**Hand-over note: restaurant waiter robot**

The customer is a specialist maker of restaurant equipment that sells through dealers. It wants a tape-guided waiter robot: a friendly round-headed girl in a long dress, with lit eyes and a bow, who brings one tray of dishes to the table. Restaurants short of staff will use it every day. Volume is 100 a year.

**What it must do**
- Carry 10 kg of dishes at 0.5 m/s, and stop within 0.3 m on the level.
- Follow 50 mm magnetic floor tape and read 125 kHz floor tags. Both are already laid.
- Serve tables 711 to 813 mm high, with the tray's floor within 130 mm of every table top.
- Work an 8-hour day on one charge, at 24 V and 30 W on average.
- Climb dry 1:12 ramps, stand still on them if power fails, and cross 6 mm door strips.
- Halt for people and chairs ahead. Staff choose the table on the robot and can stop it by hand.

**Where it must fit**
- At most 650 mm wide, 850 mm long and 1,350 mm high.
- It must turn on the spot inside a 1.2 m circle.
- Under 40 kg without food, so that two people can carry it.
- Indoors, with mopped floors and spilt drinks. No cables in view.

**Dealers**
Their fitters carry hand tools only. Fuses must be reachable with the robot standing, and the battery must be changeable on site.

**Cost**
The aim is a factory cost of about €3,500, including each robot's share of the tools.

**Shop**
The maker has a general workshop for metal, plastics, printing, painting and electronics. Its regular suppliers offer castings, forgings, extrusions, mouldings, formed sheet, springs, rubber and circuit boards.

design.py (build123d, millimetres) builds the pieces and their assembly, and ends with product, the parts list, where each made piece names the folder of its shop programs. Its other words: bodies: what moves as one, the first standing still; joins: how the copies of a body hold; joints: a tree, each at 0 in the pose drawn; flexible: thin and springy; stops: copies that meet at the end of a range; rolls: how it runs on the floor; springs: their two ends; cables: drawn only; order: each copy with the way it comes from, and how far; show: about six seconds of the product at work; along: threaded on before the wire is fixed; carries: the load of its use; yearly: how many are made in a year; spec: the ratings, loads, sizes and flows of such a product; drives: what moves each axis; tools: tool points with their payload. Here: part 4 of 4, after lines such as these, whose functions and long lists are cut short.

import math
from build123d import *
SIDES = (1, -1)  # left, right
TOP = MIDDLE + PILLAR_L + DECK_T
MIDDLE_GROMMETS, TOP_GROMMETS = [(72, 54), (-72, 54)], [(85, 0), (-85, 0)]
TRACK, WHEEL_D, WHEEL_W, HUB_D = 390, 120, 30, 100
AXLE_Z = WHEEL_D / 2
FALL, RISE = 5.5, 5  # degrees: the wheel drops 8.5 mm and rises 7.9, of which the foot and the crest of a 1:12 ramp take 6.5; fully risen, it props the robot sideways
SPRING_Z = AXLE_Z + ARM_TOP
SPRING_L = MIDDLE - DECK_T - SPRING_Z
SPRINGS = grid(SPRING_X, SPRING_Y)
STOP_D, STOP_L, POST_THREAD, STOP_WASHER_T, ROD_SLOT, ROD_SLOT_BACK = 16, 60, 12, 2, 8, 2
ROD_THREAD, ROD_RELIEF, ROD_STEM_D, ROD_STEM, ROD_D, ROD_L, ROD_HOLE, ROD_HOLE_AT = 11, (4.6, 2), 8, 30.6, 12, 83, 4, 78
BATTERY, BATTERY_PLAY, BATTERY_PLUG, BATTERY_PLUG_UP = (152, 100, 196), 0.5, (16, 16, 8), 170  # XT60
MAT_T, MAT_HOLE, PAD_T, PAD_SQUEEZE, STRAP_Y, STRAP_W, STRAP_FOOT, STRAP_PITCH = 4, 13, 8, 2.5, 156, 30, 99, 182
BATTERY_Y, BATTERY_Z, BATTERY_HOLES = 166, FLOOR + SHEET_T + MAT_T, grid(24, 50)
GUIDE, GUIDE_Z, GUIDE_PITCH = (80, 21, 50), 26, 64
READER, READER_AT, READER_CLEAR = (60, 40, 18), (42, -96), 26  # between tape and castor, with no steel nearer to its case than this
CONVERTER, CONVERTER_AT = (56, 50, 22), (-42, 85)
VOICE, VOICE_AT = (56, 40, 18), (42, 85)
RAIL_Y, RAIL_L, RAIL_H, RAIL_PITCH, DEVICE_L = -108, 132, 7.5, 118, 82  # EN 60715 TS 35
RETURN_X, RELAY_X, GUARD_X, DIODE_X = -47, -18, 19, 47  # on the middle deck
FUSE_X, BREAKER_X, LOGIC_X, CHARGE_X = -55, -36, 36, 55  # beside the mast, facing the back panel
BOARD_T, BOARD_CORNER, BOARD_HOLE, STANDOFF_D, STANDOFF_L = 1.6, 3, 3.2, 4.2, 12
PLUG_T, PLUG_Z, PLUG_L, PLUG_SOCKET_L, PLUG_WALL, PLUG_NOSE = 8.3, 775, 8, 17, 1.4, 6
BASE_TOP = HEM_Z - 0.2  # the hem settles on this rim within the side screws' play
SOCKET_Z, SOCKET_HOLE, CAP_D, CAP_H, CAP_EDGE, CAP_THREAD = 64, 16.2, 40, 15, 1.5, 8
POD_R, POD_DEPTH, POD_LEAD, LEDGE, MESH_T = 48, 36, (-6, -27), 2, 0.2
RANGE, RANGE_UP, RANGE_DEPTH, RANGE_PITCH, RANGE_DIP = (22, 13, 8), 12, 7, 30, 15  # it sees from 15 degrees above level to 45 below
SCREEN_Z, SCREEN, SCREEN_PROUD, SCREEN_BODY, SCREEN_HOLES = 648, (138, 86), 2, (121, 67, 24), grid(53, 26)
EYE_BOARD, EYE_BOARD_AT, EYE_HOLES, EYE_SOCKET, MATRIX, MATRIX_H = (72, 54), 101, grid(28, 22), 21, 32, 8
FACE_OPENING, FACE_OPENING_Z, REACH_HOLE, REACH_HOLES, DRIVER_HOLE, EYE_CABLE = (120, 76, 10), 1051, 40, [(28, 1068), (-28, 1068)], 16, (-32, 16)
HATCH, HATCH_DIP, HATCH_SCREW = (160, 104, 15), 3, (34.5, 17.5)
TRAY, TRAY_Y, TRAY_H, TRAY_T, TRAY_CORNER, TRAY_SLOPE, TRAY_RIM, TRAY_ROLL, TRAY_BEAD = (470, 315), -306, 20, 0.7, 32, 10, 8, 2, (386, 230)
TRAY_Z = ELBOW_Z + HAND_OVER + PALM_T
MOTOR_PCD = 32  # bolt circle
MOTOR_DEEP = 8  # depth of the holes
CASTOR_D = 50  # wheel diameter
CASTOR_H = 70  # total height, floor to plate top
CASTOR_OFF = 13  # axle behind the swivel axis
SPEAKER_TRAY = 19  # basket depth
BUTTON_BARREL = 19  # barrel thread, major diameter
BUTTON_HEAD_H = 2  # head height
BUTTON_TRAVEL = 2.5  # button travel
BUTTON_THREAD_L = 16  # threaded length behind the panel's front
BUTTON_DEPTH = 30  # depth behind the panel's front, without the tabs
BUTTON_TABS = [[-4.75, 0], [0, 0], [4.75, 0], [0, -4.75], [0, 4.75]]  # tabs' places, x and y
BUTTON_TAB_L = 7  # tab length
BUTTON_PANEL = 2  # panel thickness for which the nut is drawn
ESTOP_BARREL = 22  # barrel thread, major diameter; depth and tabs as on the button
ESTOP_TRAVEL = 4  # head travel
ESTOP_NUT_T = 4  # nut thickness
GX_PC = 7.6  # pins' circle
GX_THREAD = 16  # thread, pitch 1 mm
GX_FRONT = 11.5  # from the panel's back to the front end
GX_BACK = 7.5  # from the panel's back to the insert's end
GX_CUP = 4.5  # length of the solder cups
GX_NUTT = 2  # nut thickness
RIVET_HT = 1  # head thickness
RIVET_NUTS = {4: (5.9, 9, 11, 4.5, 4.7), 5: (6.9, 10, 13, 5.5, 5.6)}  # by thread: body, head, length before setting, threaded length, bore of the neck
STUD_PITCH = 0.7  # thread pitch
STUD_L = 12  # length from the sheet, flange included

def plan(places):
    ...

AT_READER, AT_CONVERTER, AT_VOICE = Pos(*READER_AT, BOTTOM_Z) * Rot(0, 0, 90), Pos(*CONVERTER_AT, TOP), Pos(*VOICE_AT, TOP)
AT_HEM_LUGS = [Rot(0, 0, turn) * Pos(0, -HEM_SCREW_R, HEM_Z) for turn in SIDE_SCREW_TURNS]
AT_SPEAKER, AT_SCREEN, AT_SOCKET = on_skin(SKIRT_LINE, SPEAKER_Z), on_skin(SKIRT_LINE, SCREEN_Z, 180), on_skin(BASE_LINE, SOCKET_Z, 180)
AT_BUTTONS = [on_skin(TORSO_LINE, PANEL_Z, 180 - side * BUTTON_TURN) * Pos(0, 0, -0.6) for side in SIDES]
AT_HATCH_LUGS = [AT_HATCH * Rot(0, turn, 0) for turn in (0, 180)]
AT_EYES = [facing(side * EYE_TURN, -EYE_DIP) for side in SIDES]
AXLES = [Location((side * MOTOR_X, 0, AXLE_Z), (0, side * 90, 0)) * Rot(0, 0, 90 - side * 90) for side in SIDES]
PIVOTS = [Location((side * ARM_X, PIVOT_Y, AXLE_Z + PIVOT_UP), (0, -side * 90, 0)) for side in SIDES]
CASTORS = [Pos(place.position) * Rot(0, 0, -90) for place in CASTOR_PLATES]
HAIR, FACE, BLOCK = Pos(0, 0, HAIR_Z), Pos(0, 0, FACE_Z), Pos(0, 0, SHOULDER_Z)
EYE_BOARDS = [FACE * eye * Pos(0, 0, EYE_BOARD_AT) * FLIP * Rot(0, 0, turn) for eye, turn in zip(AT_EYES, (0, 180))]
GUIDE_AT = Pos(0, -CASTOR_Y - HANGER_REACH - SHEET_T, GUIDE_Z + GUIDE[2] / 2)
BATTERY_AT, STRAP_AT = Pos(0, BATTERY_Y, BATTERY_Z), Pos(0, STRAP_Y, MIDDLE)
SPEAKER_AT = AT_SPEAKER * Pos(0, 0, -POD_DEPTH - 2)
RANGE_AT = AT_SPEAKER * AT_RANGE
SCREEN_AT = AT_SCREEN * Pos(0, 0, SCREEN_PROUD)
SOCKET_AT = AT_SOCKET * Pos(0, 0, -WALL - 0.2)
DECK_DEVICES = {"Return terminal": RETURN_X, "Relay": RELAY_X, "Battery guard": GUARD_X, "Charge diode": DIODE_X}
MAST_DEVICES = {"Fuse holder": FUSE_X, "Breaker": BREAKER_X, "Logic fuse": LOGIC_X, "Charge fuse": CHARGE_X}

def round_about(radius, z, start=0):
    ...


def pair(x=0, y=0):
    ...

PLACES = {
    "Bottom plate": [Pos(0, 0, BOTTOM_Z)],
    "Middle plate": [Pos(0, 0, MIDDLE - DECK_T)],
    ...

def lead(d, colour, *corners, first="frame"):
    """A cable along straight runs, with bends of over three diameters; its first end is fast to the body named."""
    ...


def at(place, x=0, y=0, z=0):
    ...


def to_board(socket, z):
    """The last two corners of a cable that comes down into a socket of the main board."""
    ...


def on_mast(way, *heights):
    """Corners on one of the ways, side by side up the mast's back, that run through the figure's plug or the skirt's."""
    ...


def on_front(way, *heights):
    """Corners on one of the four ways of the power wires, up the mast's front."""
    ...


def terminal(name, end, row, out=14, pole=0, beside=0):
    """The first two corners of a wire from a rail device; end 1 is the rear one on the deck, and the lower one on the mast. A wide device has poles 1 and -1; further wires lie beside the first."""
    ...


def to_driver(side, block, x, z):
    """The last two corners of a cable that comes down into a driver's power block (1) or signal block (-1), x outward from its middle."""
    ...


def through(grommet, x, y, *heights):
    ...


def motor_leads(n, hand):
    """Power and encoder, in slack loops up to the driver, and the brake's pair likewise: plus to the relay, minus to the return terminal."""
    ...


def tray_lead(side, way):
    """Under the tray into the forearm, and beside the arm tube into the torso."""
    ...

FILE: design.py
def harness():
    (left, right), (top_left, top_right) = MIDDLE_GROMMETS, TOP_GROMMETS
    low, high = (terminal("Relay", 1, row)[0].Z for row in (0, 1))
    plus, minus = (at(BATTERY_AT, -side * 3.6, -BATTERY[1] / 2 - BATTERY_PLUG[1], BATTERY_PLUG_UP) for side in SIDES)
    converter_y, converter_z, voice_y, voice_z = CONVERTER_AT[1] - 16, TOP + CONVERTER[2] + 10, VOICE_AT[1] - 12, TOP + VOICE[2] + 10
    guide, inlet = at(GUIDE_AT, 0, -GUIDE[1] / 2, GUIDE[2] / 2), at(PLACES["Charge diode"][0], z=66)
    cups, feed = at(SOCKET_AT, -GX_PC / 2, GX_PC / 4, -GX_BACK - GX_CUP), terminal("Battery guard", 1, 0, 34, 1)
    logic_in, logic_out, remote = (terminal("Battery guard", 1, *where) for where in ((0, 30, -1), (1, 9, -1), (1, 15, 1)))
    tabs, tags = -BUTTON_DEPTH - BUTTON_TAB_L, -SPEAKER_TRAY - 1.2
    under, over = PLUG_Z - PLUG_SOCKET_L, PLUG_Z + PLUG_L
    return [
        # Battery to main fuse, breaker, battery guard, relay and drivers, and back
        lead(3, "red", plus, (plus.X, 84, plus.Z), *through(top_right, -8, 8, plus.Z, 400), (-30, -26, 416), *on_front(1, 440, 702), (-30, -25, 720), *terminal("Fuse holder", 1, 0)[::-1]),
        lead(3, "red", *terminal("Fuse holder", -1, 1, 11), *terminal("Breaker", -1, 0, 11)[::-1]),
        lead(3, "red", *terminal("Breaker", 1, 0), (-26, -26, 736), *on_front(2, 720, 426), (-28, -27, 404), *through(top_right, -10, 0, 388, 262), (-50, feed[1].Y, 262), (feed[1].X, feed[1].Y, 262), *feed[::-1]),
        lead(3, "red", *terminal("Battery guard", -1, 0, pole=1), *terminal("Relay", -1, 0, pole=1)[::-1]),
        lead(3, "red", *terminal("Relay", -1, 0, 32, -1), (-100, -162, low), (-160, -70, 212), *to_driver(-1, 1, 18, 212)),
        lead(3, "black", minus, (minus.X, 70, minus.Z), (RETURN_X, 24, 232), (RETURN_X, -42, 214), *terminal("Return terminal", 1, 0, 25)[::-1]),
        lead(3, "black", *terminal("Return terminal", -1, 0, 24), (-98, -138, low), (-152, -70, 212), *to_driver(-1, 1, 11, 212)),
        lead(7, "grey", *to_driver(-1, 1, 2, 274)[::-1], *to_driver(1, 1, 2, 274)),
        # Motors, encoders and brakes
        *motor_leads(1, "left"), *motor_leads(2, "right"),
        # Breaker to the two small fuses
        lead(3, "red", *terminal("Breaker", 1, 1, 11), (-22, -32, 747), (22, -32, 747), *terminal("Logic fuse", 1, 0, 11)[::-1]),
        lead(3, "red", *terminal("Logic fuse", 1, 1), *terminal("Charge fuse", 1, 0)[::-1]),
        # Charging socket, round the battery to its plug on the diode; from there to fuse, return terminal and an input of the left driver
        lead(5, "black", cups, (82, 222, cups.Z), (82, 180, 86), (82, 140, 86), *through(left, 2, 9, 140, 266), (DIODE_X, RAIL_Y, 266), inlet),
        lead(2, "red", *terminal("Charge diode", 1, 0, 30), *through(top_left, -10, -4, 250, 400), (30, -26, 416), *on_front(4, 440, 706), (CHARGE_X, -36, 770), (CHARGE_X, -36, 850), *terminal("Charge fuse", -1, 0, 10)[::-1]),
        lead(2, "black", *terminal("Charge diode", -1, 1, 22), *terminal("Return terminal", -1, 1, 22)[::-1]),
        lead(2, "blue", *terminal("Charge diode", 1, 1, 10), (110, -10, 208), *to_driver(1, -1, 0, 208)),
        # Logic supply, through the battery guard's second pole
        lead(2, "red", *terminal("Logic fuse", -1, 0, 8), (LOGIC_X, -36, 848), (LOGIC_X, -36, 750), *on_front(3, 716, 420), (30, -26, 396), *through(top_left, -10, 4, 380, 240),
             (logic_in[1].X, logic_in[1].Y, 240), *logic_in[::-1]),
        lead(2, "red", *logic_out, (logic_out[1].X, logic_out[1].Y, 236), (-40, -34, 236), *through(top_right, 0, 0, 236, 350), (-54, converter_y, 350), (-54, converter_y, converter_z)),
        lead(2, "black", *terminal("Battery guard", -1, 1, 10), *terminal("Charge diode", -1, 0, 10)[::-1]),
        lead(2, "black", *terminal("Return terminal", 1, 1, 10), *through(top_right, 2, 10, high + 20, 338), (-61, converter_y, 338), (-61, converter_y, converter_z)),
        lead(4, "grey", (-44, converter_y, converter_z), (-44, converter_y, 368), *to_board("supply", 368)),
        # From the same pole to the relay's two brake contacts
        lead(2, "red", *terminal("Battery guard", 1, 1, 9, -1, beside=-1), *terminal("Relay", 1, 0, 9, 1, beside=1)[::-1]),
        lead(2, "red", *terminal("Relay", 1, 0, 9, 1), *terminal("Relay", 1, 0, 9, -1)[::-1]),
        # Signals in the base
        lead(3, "grey", *to_driver(1, -1, 8, 254)[::-1], *through(top_left, 0, -10, 254, 335), *to_board("left driver", 335)),
        lead(3, "grey", *to_driver(-1, -1, 8, 254)[::-1], *through(top_right, 9, 2, 254, 335), *to_board("right driver", 335)),
        lead(3, "blue", *terminal("Relay", 1, 1, 11), (RELAY_X, -56, 250), *through(top_right, -5, -10, 250, 345), *to_board("relay", 345)),
        lead(3, "grey", guide, (0, guide.Y, 88), (0, -190, 88), (0, -120, 144), (56, -40, 144), *through(left, 4, -8, 144, 190), *through(top_left, -2, 8, 190, 345), *to_board("guide", 345)),
        lead(3, "grey", at(AT_READER, z=READER[2] + 10), (*READER_AT, 80), (84, -70, 124), *through(left, 10, 2, 136, 250), *through(top_left, 9, 6, 250, 355), *to_board("reader", 355)),
        lead(4, "grey", (32, voice_y, voice_z), (32, voice_y, 340), *to_board("voice", 340)),
        # Down the mast from its two sockets
        lead(3, "black", *on_mast(0, under, 460), (-40, 24, 430), *to_board("tray", 365)),
        lead(4, "grey", *on_mast(1, under, 445), (-28, 24, 415), *to_board("eyes", 380)),
        lead(4, "black", *on_mast(2, under, 425), (-29, 25, 395), (-26, -30, 368), *to_board("panel", 360)),
        lead(4, "grey", *on_mast(3, under, 392), (50, 27, 372), (70, 30, 372), *through(top_left, 1, -1, 372, 226), (remote[1].X, remote[1].Y, 226), *remote[::-1]),
        lead(4, "grey", *on_mast(6, under, 415), (29, 25, 385), (26, -30, 360), *to_board("screen", 350)),
        lead(4, "black", *on_mast(7, under, 435), (52, voice_y, 370), (52, voice_y, voice_z)),
        lead(3, "grey", *on_mast(8, under, 455), (42, 24, 425), *to_board("range", 370)),
        # In the skirt, to its plug
        lead(4, "grey", at(SCREEN_AT, z=-SCREEN_BODY[2]), at(SCREEN_AT, z=-60), (10, 54, 806), *on_mast(6, 806, over)),
        lead(4, "black", at(SPEAKER_AT, 0, -29.5, tags), at(SPEAKER_AT, 0, -60, tags), (50, -20, 565), (30, 50, 700), (16, 54, 806), *on_mast(7, 806, over)),
        lead(3, "grey", at(RANGE_AT, 0, -RANGE[1] / 2, 3), at(AT_SPEAKER, 0, *POD_LEAD), at(AT_SPEAKER, POD_R + 14, *POD_LEAD), (60, 0, 620), (36, 52, 720), (22, 54, 802), *on_mast(8, 802, over)),
        # In the upper figure, to its plug; the buttons' leads hang in loops, so that the back panel comes 250 off its seat
        lead(4, "grey", at(EYE_BOARDS[0], 0, EYE_SOCKET, BOARD_T), at(EYE_BOARDS[0], 0, EYE_SOCKET, 36), (0, EYE_CABLE[0], 975), (0, EYE_CABLE[0], 852), (-23.5, -30, 834), (-23.5, 36, 832), *on_mast(1, 804, over)),
        lead(4, "black", at(AT_BUTTONS[1], z=tabs), at(AT_BUTTONS[1], z=-58), (-14, 72, 660), (-14, 42, 660), (-12, 54, 812), *on_mast(2, 812, over)),
        lead(4, "grey", at(AT_BUTTONS[0], z=tabs), at(AT_BUTTONS[0], z=-58), (14, 72, 660), (-2, 42, 660), (-4, 54, 812), *on_mast(3, 812, over)),
        lead(3, "black", *[at(AT_BUTTONS[k], *BUTTON_TABS[-1], z) for k, z in ((1, tabs), (1, -50), (0, -50), (0, tabs))]),
        tray_lead(1, 4), tray_lead(-1, 0),
        lead(4, "grey", at(EYE_BOARDS[0], 0, -EYE_SOCKET, BOARD_T), at(EYE_BOARDS[0], 0, -EYE_SOCKET, 30), at(EYE_BOARDS[1], 0, EYE_SOCKET, 30), at(EYE_BOARDS[1], 0, EYE_SOCKET, BOARD_T)),
    ]


# ---------------------------------------------------------------- order of assembly


def copies(name, *numbers):
    return [f"{name}-{n}" for n in numbers or range(1, len(PLACES[name]) + 1)]


def put(names, way=(0, 0, 1), travel=150):
    return {"put": names, "from": list(way), "travel": travel}


def axis_of(place, sign=1):
    return Plane(place).z_dir * sign


def driven(name, *numbers, travel=25, sign=1):
    """Steps that bring copies in along their own axes; those that are parallel share a step."""
    steps = {}
    for n in numbers or range(1, len(PLACES[name]) + 1):
        steps.setdefault(tuple(round(v, 6) for v in axis_of(PLACES[name][n - 1], sign)), []).append(f"{name}-{n}")
    return [put(names, way, travel) for way, names in steps.items()]


def group(name, steps, way=(0, 0, 1), travel=150):
    return [{"group": name, "steps": steps}, put([f"@{name}"], way, travel)]


def nth(n, count):
    """The numbers of the n-th set of so many copies."""
    return range((n - 1) * count + 1, n * count + 1)


def castor_steps(support, castors, *more):
    screws = [k for castor in castors for k in nth(castor, 4)]
    return group(f"castor {castors[0]}", [
        put([support]), *[put([f"Castor {part}-{k}" for part in ("plate", "fork", "wheel")], (0, 0, -1)) for k in castors],
        *more, *driven("Castor screw", *screws), *driven("Castor nut", *screws, travel=12), put(copies("Lower pillar", *castors)), *driven("Pillar screw", *castors)])


def drive_steps(n, hand):
    out, inward = axis_of(AXLES[n - 1]), axis_of(AXLES[n - 1], -1)
    bearings = [put([f"Bearing outer ring-{k}", f"Bearing inner ring-{k}"], way, 30) for k, way in zip(nth(n, 2), (inward, out))]
    return [*group(f"{hand} drive", [
        put(copies(f"{hand} swing arm")), *driven("Bush", *nth(n, 2)),
        put([f"{part}-{n}" for part in ("Gearbox", "Motor", "Motor brake", "Gearbox shaft")], inward), *driven("Stub axle", n), *driven("Motor screw", *nth(n, 4), travel=50),
        *group(f"{hand} wheel", [put(copies("Wheel hub", n)), put(copies("Tyre", n), out, 40), bearings[0], *driven("Bearing spacer", n), bearings[1]], out, 50),
        *driven("Circlip", n), *group(f"{hand} coupling", [put(copies("Coupling", n)), *driven("Drive bush", *nth(n, 4)), *driven("Set screw", n)], out, 50),
        *driven("Coupling screw", *nth(n, 4))]),
        put(copies("Pivot pin", n), out, 100), put(copies("Pin clip", *nth(n, 2)), (0, -1, 0), 25)]


def arm_steps(n, hand):
    tube = f"{hand} arm tube-1"
    return group(f"{hand} arm", [
        put([tube]), *[{"put": copies(name, n), "along": tube} for name in ("Shoulder ball", "Upper arm", "Elbow ball")],
        *driven("Arm bush", 2 * n - 1, travel=160), *driven("Arm bush", 2 * n, travel=330, sign=-1),
        put(copies("Forearm", n), (0, -1, 0), 330), put(copies("Hand", n), (0, -1, 0)), put(copies("Hand plate", n)),
        *driven("Hand screw", *nth(n, 2), travel=60), *driven("Hand nut", *nth(n, 2))], (SIDES[n - 1], 0, 0), 170)


def through_rear(names, place, inward, z, slant=0):
    """A step that brings something in through the middle of a rear opening at height z, and then outward into its place."""
    back = axis_of(place, -inward)
    spot = place.position + back
    return {"put": names, "path": [list(back), [-spot.X, slant, z - spot.Z], [0, 300, 0]]}


def lug_steps():
    """Each end of the hair's frame goes in through the opening, and then sideways into its place."""
    return [step for n, place in enumerate(AT_HATCH_LUGS, 1) for step in (
        {"group": f"hatch lug {n}", "steps": [put(copies("Hatch lug", n)), *driven("Insert", *nth(n + 2, 2))]},
        {"put": [f"@hatch lug {n}"], "path": [list(at(place, *move)) for move in ((0, -20), (-HATCH[0] / 2, 0), (0, 200))]})]


def hem_steps():
    """Each lug is held under the hem, and its screws come in through the skirt's open floor."""
    return [step for n, place in enumerate(AT_HEM_LUGS, 1) for step in (
        *group(f"hem lug {n}", [put(copies("Hem lug", n)), *driven("Hem insert", n)], (0, 0, -1), 40),
        {"put": copies("Hem screw", *nth(n, 2)), "path": [[0, 0, 25], list(at(place, y=80) - place.position), [0, 0, -100]]})]


def eye_steps():
    seats = [FACE * eye * Pos(0, 0, EYE_BOARD_AT) for eye in AT_EYES]
    frames = [through_rear(copies("Eye frame", n), seat, 24, FACE_OPENING_Z) for n, seat in enumerate(seats, 1)]
    return frames + [step for n, seat in enumerate(seats, 1) for step in (
        {"group": f"eye {n}", "steps": [put(copies("Eye board", n)), *[step for k in nth(n, 2) for step in driven("LED matrix", k)]]},
        through_rear([f"@eye {n}"], seat, 18, FACE_OPENING_Z, 10))] + driven("Eye screw", travel=12)


def order():
    front, rear, below = axis_of(AT_SPEAKER), axis_of(AT_SCREEN), (0, 0, -1)
    speaker = [f"Speaker {part}-1" for part in ("frame", "magnet", "cone", "terminals")]
    guide = group("guide", [put(copies("Sensor bracket")), put(copies("Guide sensor"), (0, -1, 0)), *driven("Guide screw")])
    return [
        put(copies("Bottom plate")), *driven("Floor nut"), *driven("Case nut", 1, 2), put(copies("Battery tray")), *driven("Floor screw"), put(copies("Battery mat")),
        *group("reader", [put(copies("Reader carrier")), put(copies("Mark reader")), *driven("Reader screw"), *driven("Reader nut")], below, 50), *driven("Case screw", 1, 2),
        *castor_steps("Castor bridge-1", (1, 3), *guide), *castor_steps("Castor bracket-1", (2,)), *castor_steps("Castor bracket-2", (4,)), *driven("Bridge screw"), *driven("Bridge nut"),
        put(copies("Pivot support")), *driven("Support screw"), *driven("Support nut"), put(copies("Stop post")), *driven("Stop screw"), put(copies("Stop washer")),
        *drive_steps(1, "Left"), *drive_steps(2, "Right"), put(copies("Spring rod")), put(copies("Spring")),
        *group("middle deck", [
            put(copies("Middle plate")), *driven("Rail nut"), *driven("Strap nut"), *driven("Case nut", 3, 4, 5, 6), put(copies("Grommet", 1, 2)), put(copies("Rail", 1)), *driven("Rail screw"),
            *[put(copies(name)) for name in DECK_DEVICES], put(copies("Driver")), *driven("Case screw", 3, 4, 5, 6), put(copies("Pillar")), *driven("Pillar screw", *nth(3, 4)),
            *group("mast", [put(copies("Mast")), put(copies("Mast foot", 2), below, 160), put(copies("Mast foot", 1), below, 20)]), *driven("Foot screw", *nth(1, 4)), *driven("Foot nut", *nth(1, 4))]),
        *driven("Pillar screw", *nth(2, 4)),
        *group("top deck", [
            put(copies("Top plate")), *driven("Case nut", 7, 8, 9, 10), put(copies("Standoff"), below, 20), put(copies("Grommet", 3, 4)),
            put(copies("Converter") + copies("Voice module")), *driven("Case screw", 7, 8, 9, 10), put(copies("Main board")), *driven("Board screw")], travel=600),
        *driven("Pillar screw", *nth(4, 4)), *driven("Foot screw", *nth(2, 4)), *driven("Foot nut", *nth(2, 4)),
        *driven("Mast nut"), put(copies("Rail spacer"), (0, -1, 0)), put(copies("Rail", 2), (0, -1, 0)), *driven("Spacer screw", travel=30), *[put(copies(name), (0, 1, 0)) for name in MAST_DEVICES],
        put(copies("Mast socket") + copies("Skirt socket"), (0, 1, 0)), {"put": copies("Socket tie") + copies("Cable tie"), "in_place": "tied"},
        *group("shoulders", [put(copies("Mast head")), put(copies("Shoulder block")), *driven("Block screw", travel=60), *driven("Arm dowel", 1, travel=50)]), *driven("Mast screw"),
        *group("base cover", [
            put(copies("Base cover")), put(["Charging socket-1", "Socket insert-1", "Socket pins-1"], axis_of(AT_SOCKET, -1), 30), *driven("Socket nut"), *driven("Socket cap")], below, 110),
        *driven("Cover washer"), *driven("Cover screw"), {"put": copies("Battery"), "path": [[0, 0, BASE_TOP + 1 - BATTERY_Z], [0, 200, 0]]},
        {"group": "strap", "steps": [put(copies("Battery strap")), put(copies("Battery pad"), below)]}, {"put": ["@strap"], "path": [[0, 0, PAD_SQUEEZE + 1], [0, 200, 0]]}, *driven("Strap screw"),
        *group("skirt", [
            put(copies("Skirt")), *hem_steps(),
            {"put": copies("Speaker mesh"), "path": [list(-100 * front), [0, 0, 250]]},
            {"group": "pod", "steps": [put(copies("Speaker pod")), *driven("Range sensor"), *driven("Range screw"), *driven("Sensor window"), put(speaker, -front, 40), *driven("Speaker screw")]},
            {"put": ["@pod"], "path": [list(-100 * front), [0, 0, 250]]},
            *group("screen", [put(copies("Screen cradle")), put(["Touch screen-1", "Screen glass-1"], rear, 50), *driven("Screen screw")], rear, 60)], travel=900),
        *driven("Side screw"), {"put": copies("Skirt plug"), "path": [[0, 0, 15], [0, 200, 0]]},
        *group("torso", [put(copies("Torso")), {"group": "panel lug", "steps": [put(copies("Panel lug")), *driven("Insert", *nth(1, 4))]},
                         {"put": ["@panel lug"], "path": [[0, -120, 0], [0, 0, -150]]}, put(copies("Collar"), below, 200), put(copies("Waist band"), below)], travel=250),
        *arm_steps(1, "Left"), *arm_steps(2, "Right"), *driven("Arm dowel", 2, 3, travel=70), *driven("Clamp screw", travel=60),
        {"group": "tray", "steps": [put(copies("Tray")), *driven("Tray stud")]}, {"put": ["@tray"], "path": [[0, 0, STUD_L + 1], [0, -300, 0]]}, *driven("Tray nut", travel=60),
        put(copies("Tray sensor"), below, 40), put(copies("Left lead channel") + copies("Right lead channel"), below, 40),
        *group("face", [put(copies("Face shell")), *eye_steps(), *driven("Eye lens"), *driven("Rivet nut")], travel=60), *driven("Neck washer", travel=100), *driven("Neck screw", travel=100),
        {"put": copies("Figure plug"), "path": [[0, 0, 15], [0, 200, 0]]},
        *group("back panel", [
            put(copies("Back panel")), put(copies("Button body") + copies("Button"), axis_of(AT_BUTTONS[0]), 50),
            put(copies("Emergency stop body") + copies("Emergency stop head"), axis_of(AT_BUTTONS[1]), 50),
            *driven("Button nut", travel=45, sign=-1), *driven("Emergency stop nut", travel=45, sign=-1)], (0, 1, 0), 80),
        *driven("Hatch screw", *nth(1, 4)),
        *group("hair", [put(copies("Hair")), *lug_steps(), *driven("Bow"), *driven("Bow screw", travel=240)], (0, 1, 0), 220), *driven("Hair screw", travel=200),
        put(copies("Hair hatch"), (0, 1, 0), 60), *driven("Hatch screw", *nth(2, 4)),
        {"put": copies("Scarf"), "in_place": "tied"},
    ]


# ---------------------------------------------------------------- product

STEEL, BAR, SHEET_ALLOY, ALLOY = "mild steel S235", "free-cutting steel 11SMnPb30", "aluminium 5052-H32", "aluminium 6061-T6"
BLUE, WHITE, GREY, ZINC = "#12307f paint", "white paint", "dark grey paint", "zinc steel"
MADE = [
    (STEEL, GREY, ["Bottom plate", "Mast", "Mast foot"]),
    (STEEL, ZINC, ["Castor bridge", "Castor bracket", "Pivot support", "Left swing arm", "Right swing arm", "Left arm tube", "Right arm tube"]),
    ("steel C45", "blackened steel", ["Pivot pin", "Stub axle", "Coupling", "Bearing spacer"]),
    (ALLOY, "aluminium", ["Wheel hub", "Shoulder block", "Mast head", "Pillar", "Lower pillar"]),
    (SHEET_ALLOY, "aluminium", ["Middle plate", "Top plate", "Battery tray", "Battery strap", "Sensor bracket", "Hand plate"]),
    ("spring steel", "blackened steel", ["Spring"]),
    ("rubber NR", "black rubber", ["Tyre", "Stop washer", "Battery mat"]),
    ("foam", "black foam", ["Battery pad"]),
    ("ABS", WHITE, ["Base cover", "Upper arm", "Forearm"]),
    ("PA6", BLUE, ["Skirt", "Torso", "Hair"]),
    ("PA6", WHITE, ["Face shell"]),
    ("PVC", WHITE, ["Waist band"]),
    ("PA12", BLUE, ["Back panel", "Shoulder ball", "Elbow ball", "Hand", "Hair hatch", "Bow", "Screen cradle"]),
    ("PA12", "black plastic", ["Speaker pod", "Panel lug", "Hatch lug", "Eye frame", "Hem lug", "Collar", "Arm bush", "Left lead channel", "Right lead channel"]),
    ("acetal (POM)", "black plastic", ["Reader carrier"]),
    ("acrylic", "#140a0a plastic", ["Eye lens", "Sensor window"]),
    ("FR4", "green", ["Main board", "Eye board"]),
]
# Machine screws without a lock nut, and the spring rods, have a nylon locking patch to DIN 267-28.
STANDARD = {
    **dict.fromkeys(("Bridge screw", "Support screw", "Castor screw"), "ISO7380 M6x16"), **dict.fromkeys(("Bridge nut", "Support nut", "Foot nut", "Castor nut"), "ISO7040 M6"),
    "Pillar screw": "ISO7380 M8x16", "Stop screw": "ISO7380 M6x12", "Motor screw": "ISO4762 M4x14", "Coupling screw": "ISO4762 M4x12", "Strap screw": "ISO7380 M5x10",
    "Block screw": "ISO4762 M5x14", "Guide screw": "ISO7380 M4x8", "Case screw": "ISO7380 M4x10", "Rail screw": "ISO7380 M4x8", "Board screw": "ISO7045 M3x8",
    "Screen screw": "ISO7045 M3x8", "Clamp screw": "ISO4762 M6x35", "Hem screw": "TAPPING 3.5x13", "Side screw": "ISO7380 M4x10", "Cover screw": "ISO7380 M5x10",
    "Foot screw": "ISO7380 M6x20", "Mast screw": "ISO7380 M6x12", "Spacer screw": "ISO7380 M4x25", "Set screw": "ISO4026 M4x4", "Arm dowel": "ISO2338 6x40", "Strap nut": "CLINCH M5",
    "Floor screw": "ISO7380 M5x8", "Reader screw": "ISO7380 M4x14", "Reader nut": "ISO10511 M4", "Hem insert": "INSERT M4x6",
    "Neck screw": "ISO7380 M5x16", "Hatch screw": "ISO10642 M3x8", "Hand screw": "ISO10642 M4x50", "Hair screw": "ISO7380 M4x16",
    "Speaker screw": "TAPPING 2.9x9.5", "Range screw": "TAPPING 2.9x9.5", "Eye screw": "TAPPING 2.9x9.5", "Bow screw": "TAPPING 2.9x13",
    "Hand nut": "ISO10511 M4", "Tray nut": "ISO10511 M4", "Floor nut": "CLINCH M5", "Case nut": "CLINCH M4", "Rail nut": "CLINCH M4", "Pin clip": "DIN6799 6",
    "Insert": "INSERT M3x5", "Standoff": "STANDOFF M3x12", "Bearing inner ring": "BEARING 6804", "Bearing outer ring": "BEARING 6804",
}
BONDED = {"Skirt": ["Speaker pod", "Speaker mesh", "Screen cradle"], "Torso": ["Waist band", "Panel lug", "Collar"], "Hair": ["Hatch lug"], "Face shell": ["Eye lens", "Eye frame"],
          "Speaker pod": ["Sensor window"], "Touch screen": ["Screen glass"], "Battery strap": ["Battery pad"], "Battery tray": ["Battery mat"], "Tray": ["Tray sensor", "Left lead channel", "Right lead channel"]}
GEAR_MOTOR = "planetary gear motor 42 mm, 24 V, 110 rpm, 2.7 N m, encoder, spring-applied brake 24 V 2 W that holds 1.8 N m at the output, with varistor"
CASTOR = "swivel castor, top plate 60 x 60, 50 x 20 rubber, short offset 13, 40 kg"
SPEAKER = "full-range loudspeaker 66 x 66 x 33, 8 ohm, 5 W"
BUTTON = "panel push button 19 mm, latching, raised, 5 A, lit 12 V"
ESTOP = "emergency stop button to IEC 60947-5-5, 22 mm, compact, red 40 mm mushroom head on yellow collar, turn to release, direct-opening contact, lit 12 V"
GX = "GX aviation connector, 16 mm panel socket, 3 pins, 125 V, 7 A"
TOUCH_PANEL = "touch screen panel 4.3 inch, 12 V 3 W, RS-485"


def bought(name, material, finish, grams, *threads):
    return {"bought": name, "material": material, "finish": finish, "grams": grams, **({"threads": list(threads)} if threads else {})}


def thread(d, pitch, start, end, male=False):
    return {"male": male, "d": d, "pitch": pitch, "from": list(start), "to": list(end)}


def rivet_nut(d):
    _, _, length, threaded, _ = RIVET_NUTS[d]
    pitch, grams = {4: (0.7, 1.4), 5: (0.8, 2)}[d]
    return bought(f"blind rivet nut M{d}, flat head, sheet 0.5-3, steel", "zinc steel", ZINC, grams, thread(d, pitch, (0, 0, RIVET_HT - length + threaded), (0, 0, RIVET_HT - length)))


def joined(kind, *pairs):
    return [[a, b, kind] for a, b in pairs]


HANDED, ENDS, KEYS = ((1, "left"), (2, "right")), ((1, "front"), (2, "rear"), (3, "second front"), (4, "second rear")), ((1, "power button", "Button-1", BUTTON_TRAVEL), (2, "stop button", "Emergency stop head-1", ESTOP_TRAVEL))

product = {
    "name": "Tape-guided restaurant waiter robot",
    "yearly": 100,
    "pieces": {
        **{name: {"folder": name.lower().replace(" ", "_"), "material": material, "finish": finish} for material, finish, names in MADE for name in names},
        **{name: {"bought": standard} for name, standard in STANDARD.items()},
        "Stop post": {"folder": "stop_post", "material": ALLOY, "finish": "aluminium", "threads": [thread(6, 1, (0, 0, STOP_L), (0, 0, STOP_L - POST_THREAD)), thread(6, 1, (0, 0, 0), (0, 0, POST_THREAD))]},
        "Spring rod": {"folder": "spring_rod", "material": BAR, "finish": ZINC, "threads": [thread(6, 1, (0, 0, -ROD_RELIEF[1]), (0, 0, -ROD_THREAD), True)]},
        "Socket cap": {"folder": "socket_cap", "material": "acetal (POM)", "finish": "black plastic", "threads": [thread(GX_THREAD, 1, (0, 0, 0), (0, 0, CAP_THREAD))]},
        "Gearbox": bought(GEAR_MOTOR, "steel and zinc", "steel", 350, *[thread(4, 0.7, (x, y, 0), (x, y, -MOTOR_DEEP)) for x, y in plan(round_about(MOTOR_PCD / 2, 0, 45))]),
        "Motor": bought(GEAR_MOTOR, "zinc steel", "grey zinc steel", 352),
        "Motor brake": bought(GEAR_MOTOR, "steel", "blackened steel", 150),
        "Gearbox shaft": bought(GEAR_MOTOR, "steel C45", "steel", 11.8),
        "Castor plate": bought(CASTOR, "zinc steel", ZINC, 86),
        "Castor fork": bought(CASTOR, "zinc steel", ZINC, 93),
        "Castor wheel": bought(CASTOR, "rubber", "grey", 33),
        "Bush": bought("flanged sintered bush 8 x 12 x 8, flange 16 x 2", "sintered bronze SINT-A50, oil-soaked", "bronze, brass-coloured", 4.5),
        "Circlip": {**bought("shaft circlip DIN 471 20 x 1.2, groove 19 x 1.3", "spring steel", "blackened spring steel", 1.3), "flexible": True},
        **dict.fromkeys(("Cover washer", "Neck washer"), bought("large or penny washer ISO7093 M5, 15 x 1, zinc steel", "mild steel", ZINC, 1.2)),
        **dict.fromkeys(("Cable tie", "Socket tie"), {**bought("cable tie 4.8 x 250, nylon, 220 N", "PA66", "white plastic", 1.8), "flexible": True}),

        "Mast socket": bought("wire-to-wire connector socket, 14 poles at 3 mm, keyed, 5 A", "PA66", "black plastic", 3.5),
        "Skirt socket": bought("wire-to-wire connector socket, 10 poles at 3 mm, keyed, 5 A", "PA66", "black plastic", 2.5),
        "Figure plug": bought("wire-to-wire connector plug with latch, 14 poles at 3 mm, keyed, 5 A", "PA66", "black plastic", 3),
        "Skirt plug": bought("wire-to-wire connector plug with latch, 10 poles at 3 mm, keyed, 5 A", "PA66", "black plastic", 2),
        "Grommet": {**bought("push-in rubber grommet with a tapered lip, for a 40 mm hole, bore 32, 4 mm panel", "rubber", "black rubber", 8), "flexible": True},
        "Drive bush": bought("rubber bush on a steel sleeve, 4.2 x 10 x 5, 80 Shore A", "steel sleeve in NBR", "black rubber", 1),
        "Battery": bought("sealed lead-acid (AGM) battery pack 24 V 15 Ah, two 151 x 98 x 95 deep-cycle blocks, with 40 A fuse and XT60 outlet", "blocks in PVC sleeve", "black plastic", 8100),
        "Driver": bought("DC servo motor driver 24 V 10 A, encoder input, RS-485", "aluminium", "black paint", 220),
        "Converter": bought("DC-DC converter 24 V to 12 V 5 A, remote on/off input", "aluminium", "aluminium", 130),
        "Voice module": bought("voice playback module 12 V with 5 W amplifier, RS-485", "ABS", "black plastic", 50),
        "Mark reader": bought("RFID floor tag reader 125 kHz, 12 V 1 W, RS-485", "ABS", "black plastic", 60),
        "Guide sensor": bought("magnetic tape guide sensor, 8 points, 12 V 1 W, RS-485", "aluminium", "black paint", 150, *[thread(4, 0.7, (x, 0, 0), (x, -8, 0)) for x, _ in pair(GUIDE_PITCH)]),
        "Range sensor": bought("infrared time-of-flight range sensor, 8 x 8 zones over 60 x 60 degrees, to 2 m, 5 V 0.5 W, RS-485", "ABS", "black plastic", 4),
        "Tray sensor": bought("infrared reflex switch, 0.4 m, 5 V, open collector", "ABS", "#200a0a plastic", 15),
        "Rail": bought("DIN rail TS 35 x 7.5, 132 long", "zinc steel", ZINC, 45),
        "Rail spacer": bought("aluminium round spacer M4 x 10, plain, outside 8", "aluminium", "aluminium", 1),
        **dict.fromkeys(("Logic fuse", "Charge fuse"), bought("DIN rail fuse holder with 10 x 38 fuse, 4 A", "PA6", "white plastic", 60)),
        "Fuse holder": bought("DIN rail fuse holder with 10 x 38 fuse, 20 A", "PA6", "white plastic", 60),
        "Relay": bought("DIN rail power relay, coil 12 V, force-guided, three make contacts and one break contact 24 V 25 A", "PA6", "grey plastic", 200),
        "Battery guard": bought("DIN rail low-voltage disconnect, two-pole contactor 24 V 25 A with remote on/off input, off below 23 V", "PA6", "grey plastic", 180),
        "Charge diode": bought("DIN rail Schottky diode module 45 V 10 A, with keyed three-pole plug", "PA6", "green plastic", 40),
        "Breaker": bought("DIN rail DC circuit breaker, one pole, 16 A", "PA6", "white plastic", 110),
        "Return terminal": bought("DIN rail distribution terminal block, 32 A", "PA6", "blue plastic", 50),
        "Touch screen": bought(TOUCH_PANEL, "ABS", "black plastic", 230, *[thread(3, 0.5, (x, y, -SCREEN_BODY[2]), (x, y, 7 - SCREEN_BODY[2])) for x, y in SCREEN_HOLES]),
        "Screen glass": bought(TOUCH_PANEL, "glass", "#a8e4ee plastic", 14),
        "LED matrix": bought("LED dot matrix display 8 x 8, red, 32 mm, 1088AS", "epoxy", "#701010 plastic", 8),
        "Speaker frame": bought(SPEAKER, "zinc steel", ZINC, 88),
        "Speaker magnet": bought(SPEAKER, "hard ferrite", "black ferrite", 47),
        "Speaker cone": {**bought(SPEAKER, "paper", "black paper", 2.2), "flexible": True},
        "Speaker terminals": bought(SPEAKER, "tinned brass on fibre board", "tin", 0.5),
        "Speaker mesh": bought("waterproof acoustic membrane, 90 round, die-cut, self-adhesive", "fabric", "black fabric", 1),
        "Button body": bought(BUTTON, "stainless steel 304", "stainless steel", 21.6, thread(BUTTON_BARREL, 1, (0, 0, 0), (0, 0, -BUTTON_THREAD_L), True)),
        "Button": bought(BUTTON, "stainless steel 304", "stainless steel", 3.6),
        "Button nut": bought(BUTTON, "nickel brass", "nickel", 4.2, thread(BUTTON_BARREL, 1, (0, 0, -BUTTON_PANEL), (0, 0, -BUTTON_PANEL - 3))),
        "Emergency stop body": bought(ESTOP, "PA66", "#f2c200 plastic", 20, thread(ESTOP_BARREL, 1, (0, 0, 0), (0, 0, -BUTTON_THREAD_L), True)),
        "Emergency stop head": bought(ESTOP, "PA66", "#c4161c plastic", 14),
        "Emergency stop nut": bought(ESTOP, "PA66", "black plastic", 2, thread(ESTOP_BARREL, 1, (0, 0, 0), (0, 0, -ESTOP_NUT_T))),
        "Charging socket": bought(GX, "zinc alloy, nickel plated", "nickel", 9.6, thread(GX_THREAD, 1, (0, 0, 0), (0, 0, GX_FRONT), True)),
        "Socket insert": bought(GX, "phenolic", "black plastic", 1.2),
        "Socket pins": bought(GX, "brass, silver plated", "brass", 1.4),
        "Socket nut": bought(GX, "brass, nickel plated", "nickel", 1.4, thread(GX_THREAD, 1, (0, 0, 2), (0, 0, 2 + GX_NUTT))),
        "Tray": bought("stainless catering tray 470 x 315 x 20, rolled rim", "stainless steel 304", "stainless steel", 980),
        "Tray stud": bought("weld stud M4 x 12, ISO 13918 PT, stainless A2", "stainless steel 304", "stainless steel", 1.1, thread(4, STUD_PITCH, (0, 0, 2), (0, 0, STUD_L), True)),
        "Rivet nut": rivet_nut(4), "Mast nut": rivet_nut(4),
        "Scarf": bought("silk neckerchief 500 x 500", "fabric", "#2b2868 fabric", 20),
    },
    "bodies": {
        "frame": ["Bottom plate-1"],
        **{f"{hand} swing": [f"{hand.title()} swing arm-1", f"Gearbox-{n}", f"Motor-{n}", f"Motor brake-{n}", f"Stub axle-{n}", f"Bearing spacer-{n}", f"Circlip-{n}", *copies("Bush", *nth(n, 2)),
                             *copies("Motor screw", *nth(n, 4)), *copies("Bearing inner ring", *nth(n, 2))] for n, hand in HANDED},
        **{f"{hand} wheel": [f"Wheel hub-{n}", f"Tyre-{n}", f"Coupling-{n}", f"Gearbox shaft-{n}", f"Set screw-{n}", *copies("Drive bush", *nth(n, 4)),
                             *copies("Coupling screw", *nth(n, 4)), *copies("Bearing outer ring", *nth(n, 2))] for n, hand in HANDED},
        **{f"{end} fork": copies("Castor fork", n) for n, end in ENDS},
        **{f"{end} castor wheel": copies("Castor wheel", n) for n, end in ENDS},
        **{key: [copy] for _, key, copy, _ in KEYS},
    },
    "joins": [
        # MIG fillets on the mast, discharge-welded studs under the tray
        *joined("weld", ("Mast foot-1", "Mast-1"), ("Mast foot-2", "Mast-1"), *[(stud, "Tray-1") for stud in copies("Tray stud")]),
        *joined("press", *[(f"Bush-{k}", f"{hand.title()} swing arm-1") for n, hand in HANDED for k in nth(n, 2)],
                *[(f"Bearing outer ring-{k}", f"Wheel hub-{n}") for n, _ in HANDED for k in nth(n, 2)],
                *[(f"Drive bush-{k}", f"Coupling-{n}") for n, _ in HANDED for k in nth(n, 4)], *[(dowel, "Shoulder block-1") for dowel in copies("Arm dowel")],
                *[(nut, "Bottom plate-1") for nut in copies("Floor nut") + copies("Case nut", 1, 2)],
                *[(nut, "Middle plate-1") for nut in copies("Rail nut") + copies("Strap nut") + copies("Case nut", 3, 4, 5, 6)],
                *[(nut, "Top plate-1") for nut in copies("Standoff") + copies("Case nut", 7, 8, 9, 10)]),
        *joined("press", *zip(copies("Insert"), 4 * copies("Panel lug") + copies("Hatch lug", 1, 1, 2, 2)), *zip(copies("Hem insert"), copies("Hem lug"))),  # the inserts are knurled and melted in
        *joined("snap", ("Figure plug-1", "Mast socket-1"), ("Skirt plug-1", "Skirt socket-1"), *[(f"{name}-1", f"Rail-{n}") for n, devices in ((1, DECK_DEVICES), (2, MAST_DEVICES)) for name in devices]),
        *joined("tie", ("Socket tie-1", "Mast socket-1"), ("Socket tie-1", "Skirt socket-1"), *[(strap, "Mast-1") for strap in copies("Socket tie") + copies("Cable tie")]),
        *joined("clamp", ("Left arm tube-1", "Shoulder block-1"), ("Right arm tube-1", "Shoulder block-1")),
        *joined("solder", *[(f"LED matrix-{k}", f"Eye board-{n}") for n, _ in HANDED for k in nth(n, 2)]),
        *joined("glue", *[(f"{a}-{n}", f"{b}-{n}") for n, _ in HANDED for a, b in (("Tyre", "Wheel hub"), ("Upper arm", "Shoulder ball"), ("Upper arm", "Elbow ball"), ("Forearm", "Elbow ball"), ("Hand", "Forearm"))],
                *[(f"Arm bush-{k}", other) for n, hand in HANDED for k, shell in zip(nth(n, 2), ("Shoulder ball", "Forearm")) for other in (f"{shell}-{n}", f"{hand.title()} arm tube-1")],
                *[(copy, f"{shell}-1") for shell, names in BONDED.items() for name in names for copy in copies(name)], *zip(copies("Stop washer"), copies("Stop post"))),
        *joined("crimp", ("Socket insert-1", "Charging socket-1"),
                *[(nut, f"{wall}-1") for name, wall in (("Rivet nut", "Face shell"), ("Mast nut", "Mast")) for nut in copies(name)]),  # a set rivet nut bulges behind the wall
        ["Scarf-1", "Torso-1", "rests"],  # it is also knotted round the neck
    ],
    "joints": [
        *[{"name": f"{hand} suspension", "type": "hinge", "on": "frame", "moves": f"{hand} swing", "at": list(PIVOTS[n - 1].position), "axis": [1, 0, 0], "range": [-FALL, RISE]} for n, hand in HANDED],
        *[{"name": f"{hand} wheel", "type": "hinge", "on": f"{hand} swing", "moves": f"{hand} wheel", "at": [SIDES[n - 1] * TRACK / 2, 0, AXLE_Z], "axis": [1, 0, 0]} for n, hand in HANDED],
        *[{"name": f"{end} swivel", "type": "hinge", "on": "frame", "moves": f"{end} fork", "at": list(CASTORS[n - 1].position), "axis": [0, 0, 1]} for n, end in ENDS],
        *[{"name": f"{end} castor wheel", "type": "hinge", "on": f"{end} fork", "moves": f"{end} castor wheel", "at": list(at(CASTORS[n - 1], -CASTOR_OFF, 0, CASTOR_D / 2 - CASTOR_H)), "axis": [1, 0, 0]} for n, end in ENDS],
        *[{"name": key, "type": "slide", "on": "frame", "moves": key, "at": list(at(AT_BUTTONS[n - 1], z=BUTTON_HEAD_H)), "axis": list(axis_of(AT_BUTTONS[n - 1], -1)), "range": [0, travel]} for n, key, _, travel in KEYS],
    ],
    "stops": [{"joint": f"{hand} suspension", "at": angle, "between": [f"{hand.title()} swing arm-1", f"{stop}-{2 * n - 1}"]}
              for n, hand in HANDED for angle, stop in ((-FALL, "Stop washer"), (RISE, "Spring rod"))],
    "springs": [{"copy": f"Spring-{k}", "from": [f"{hand} swing", [*SPRINGS[k - 1], SPRING_Z]], "to": ["frame", [*SPRINGS[k - 1], SPRING_Z + SPRING_L]]} for n, hand in HANDED for k in nth(n, 2)],
    "drives": [{"joint": f"{hand} wheel", "by": [f"Gearbox-{n}", f"Gearbox shaft-{n}"], "rated": 2.7, "peak": 5, "speed": 540, "brake": True} for n, hand in HANDED],
    "rolls": {"along": [0, -1, 0], "wheels": [*[[f"{hand} wheel", f"Tyre-{n}"] for n, hand in HANDED], *[[f"{end} castor wheel", f"Castor wheel-{n}"] for n, end in ENDS]]},
    "tools": [{"on": "Tray-1", "at": [0, TRAY_Y, TRAY_Z + TRAY_T], "payload_kg": 10}],
    "carries": [{"on": ["Tray-1"], "newtons": 98}],
    # 24 V, 16 A: battery > 20 A fuse > breaker > battery guard > relay > right driver > left driver, on 2.5 mm2, and back by the return terminal.
    # Main switch: the power button holds the battery guard closed. Pressed off, or below 23 V, the guard opens both poles and parts drives and logic from the battery, whatever the relay does.
    # Button lamps (12 V): the stop button's lead brings 12 V and ground, and a two-core link on the back panel takes them on to the power button.
    # Charging, 3 A: socket > diode, which keeps the pins dead > 4 A fuse > breaker > battery. The third pin tells the controller, by an input of the left driver, that a charger is plugged in.
    # Each motor (2.8 A rated, limited to 5.5 A): its own 10 A driver, by its own lead of 2 x 1 mm2 into screw terminals. Each encoder: a four-core lead to the same driver.
    # Each brake (24 V, 2 W, a varistor across its coil): 4 A logic fuse > battery guard > its own make contact of the relay, so that a coasting motor cannot hold it open > coil > return terminal, on 0.5 mm2.
    # 12 V, 5 A: breaker > 4 A fuse > battery guard > converter > main board with its 2 A fuse. From the board, with RS-485: drivers, guide sensor, mark reader, screen, voice module (and so the speaker).
    # A third core from the converter's input gives the board the battery's voltage: at 23.8 V it calls for the charger and takes no more orders.
    # 5 V, 1 A: the main board's regulator, for the controller, range sensor (also on RS-485), both tray sensors (in parallel, bridged in the figure's plug) and both eye boards in a chain, whose last socket stays empty.
    # Stop: the stop button's closed contact lies in series with the relay's coil and the board's transistor, so it cuts both drives and leaves the logic on. The transistor then stays off until a start on the screen.
    # The board reads the relay's force-guided break contact; if the relay fails to drop, it halts the drivers over RS-485 and allows no start.
    # Plugs on the main board, one kind for each pin-out: supply JST VH 3; on 12 V, stop button XH 3, the six bus leads XH 4, relay XH 5; on 5 V, tray sensors PH 3, range sensor PH 4, eyes PH 5.
    "cables": harness(),
    # Service: the breaker and the three fuses are behind the back panel. For the battery the robot stays on its wheels: with both plugs drawn and the two mast screws out
    # (all behind that panel), the upper figure lifts 160 by its arms; with the four side screws out, the skirt lifts off alone.
    "order": order(),
    "show": [
        {"move": {"power button": BUTTON_TRAVEL}, "seconds": 0.3},
        {"light": True, "seconds": 0.4},
        {"move": {"roll": 700}, "seconds": 2},
        {"move": {"left suspension": 3, "right suspension": 3}, "seconds": 0.4},
        {"move": {"left suspension": 0, "right suspension": 0}, "seconds": 0.4},
        {"move": {f"{end} swivel": 180 for _, end in ENDS}, "seconds": 0.8},
        {"move": {"roll": 0}, "seconds": 2},
    ],
    "spec": {"grams": 30000, "size": [577, None, 1210], "volts": 24, "watts": 30, "run_hours": 8, "loads": [{"on": "Tray-1", "newtons": 98, "way": [0, 0, -1]}]},
}
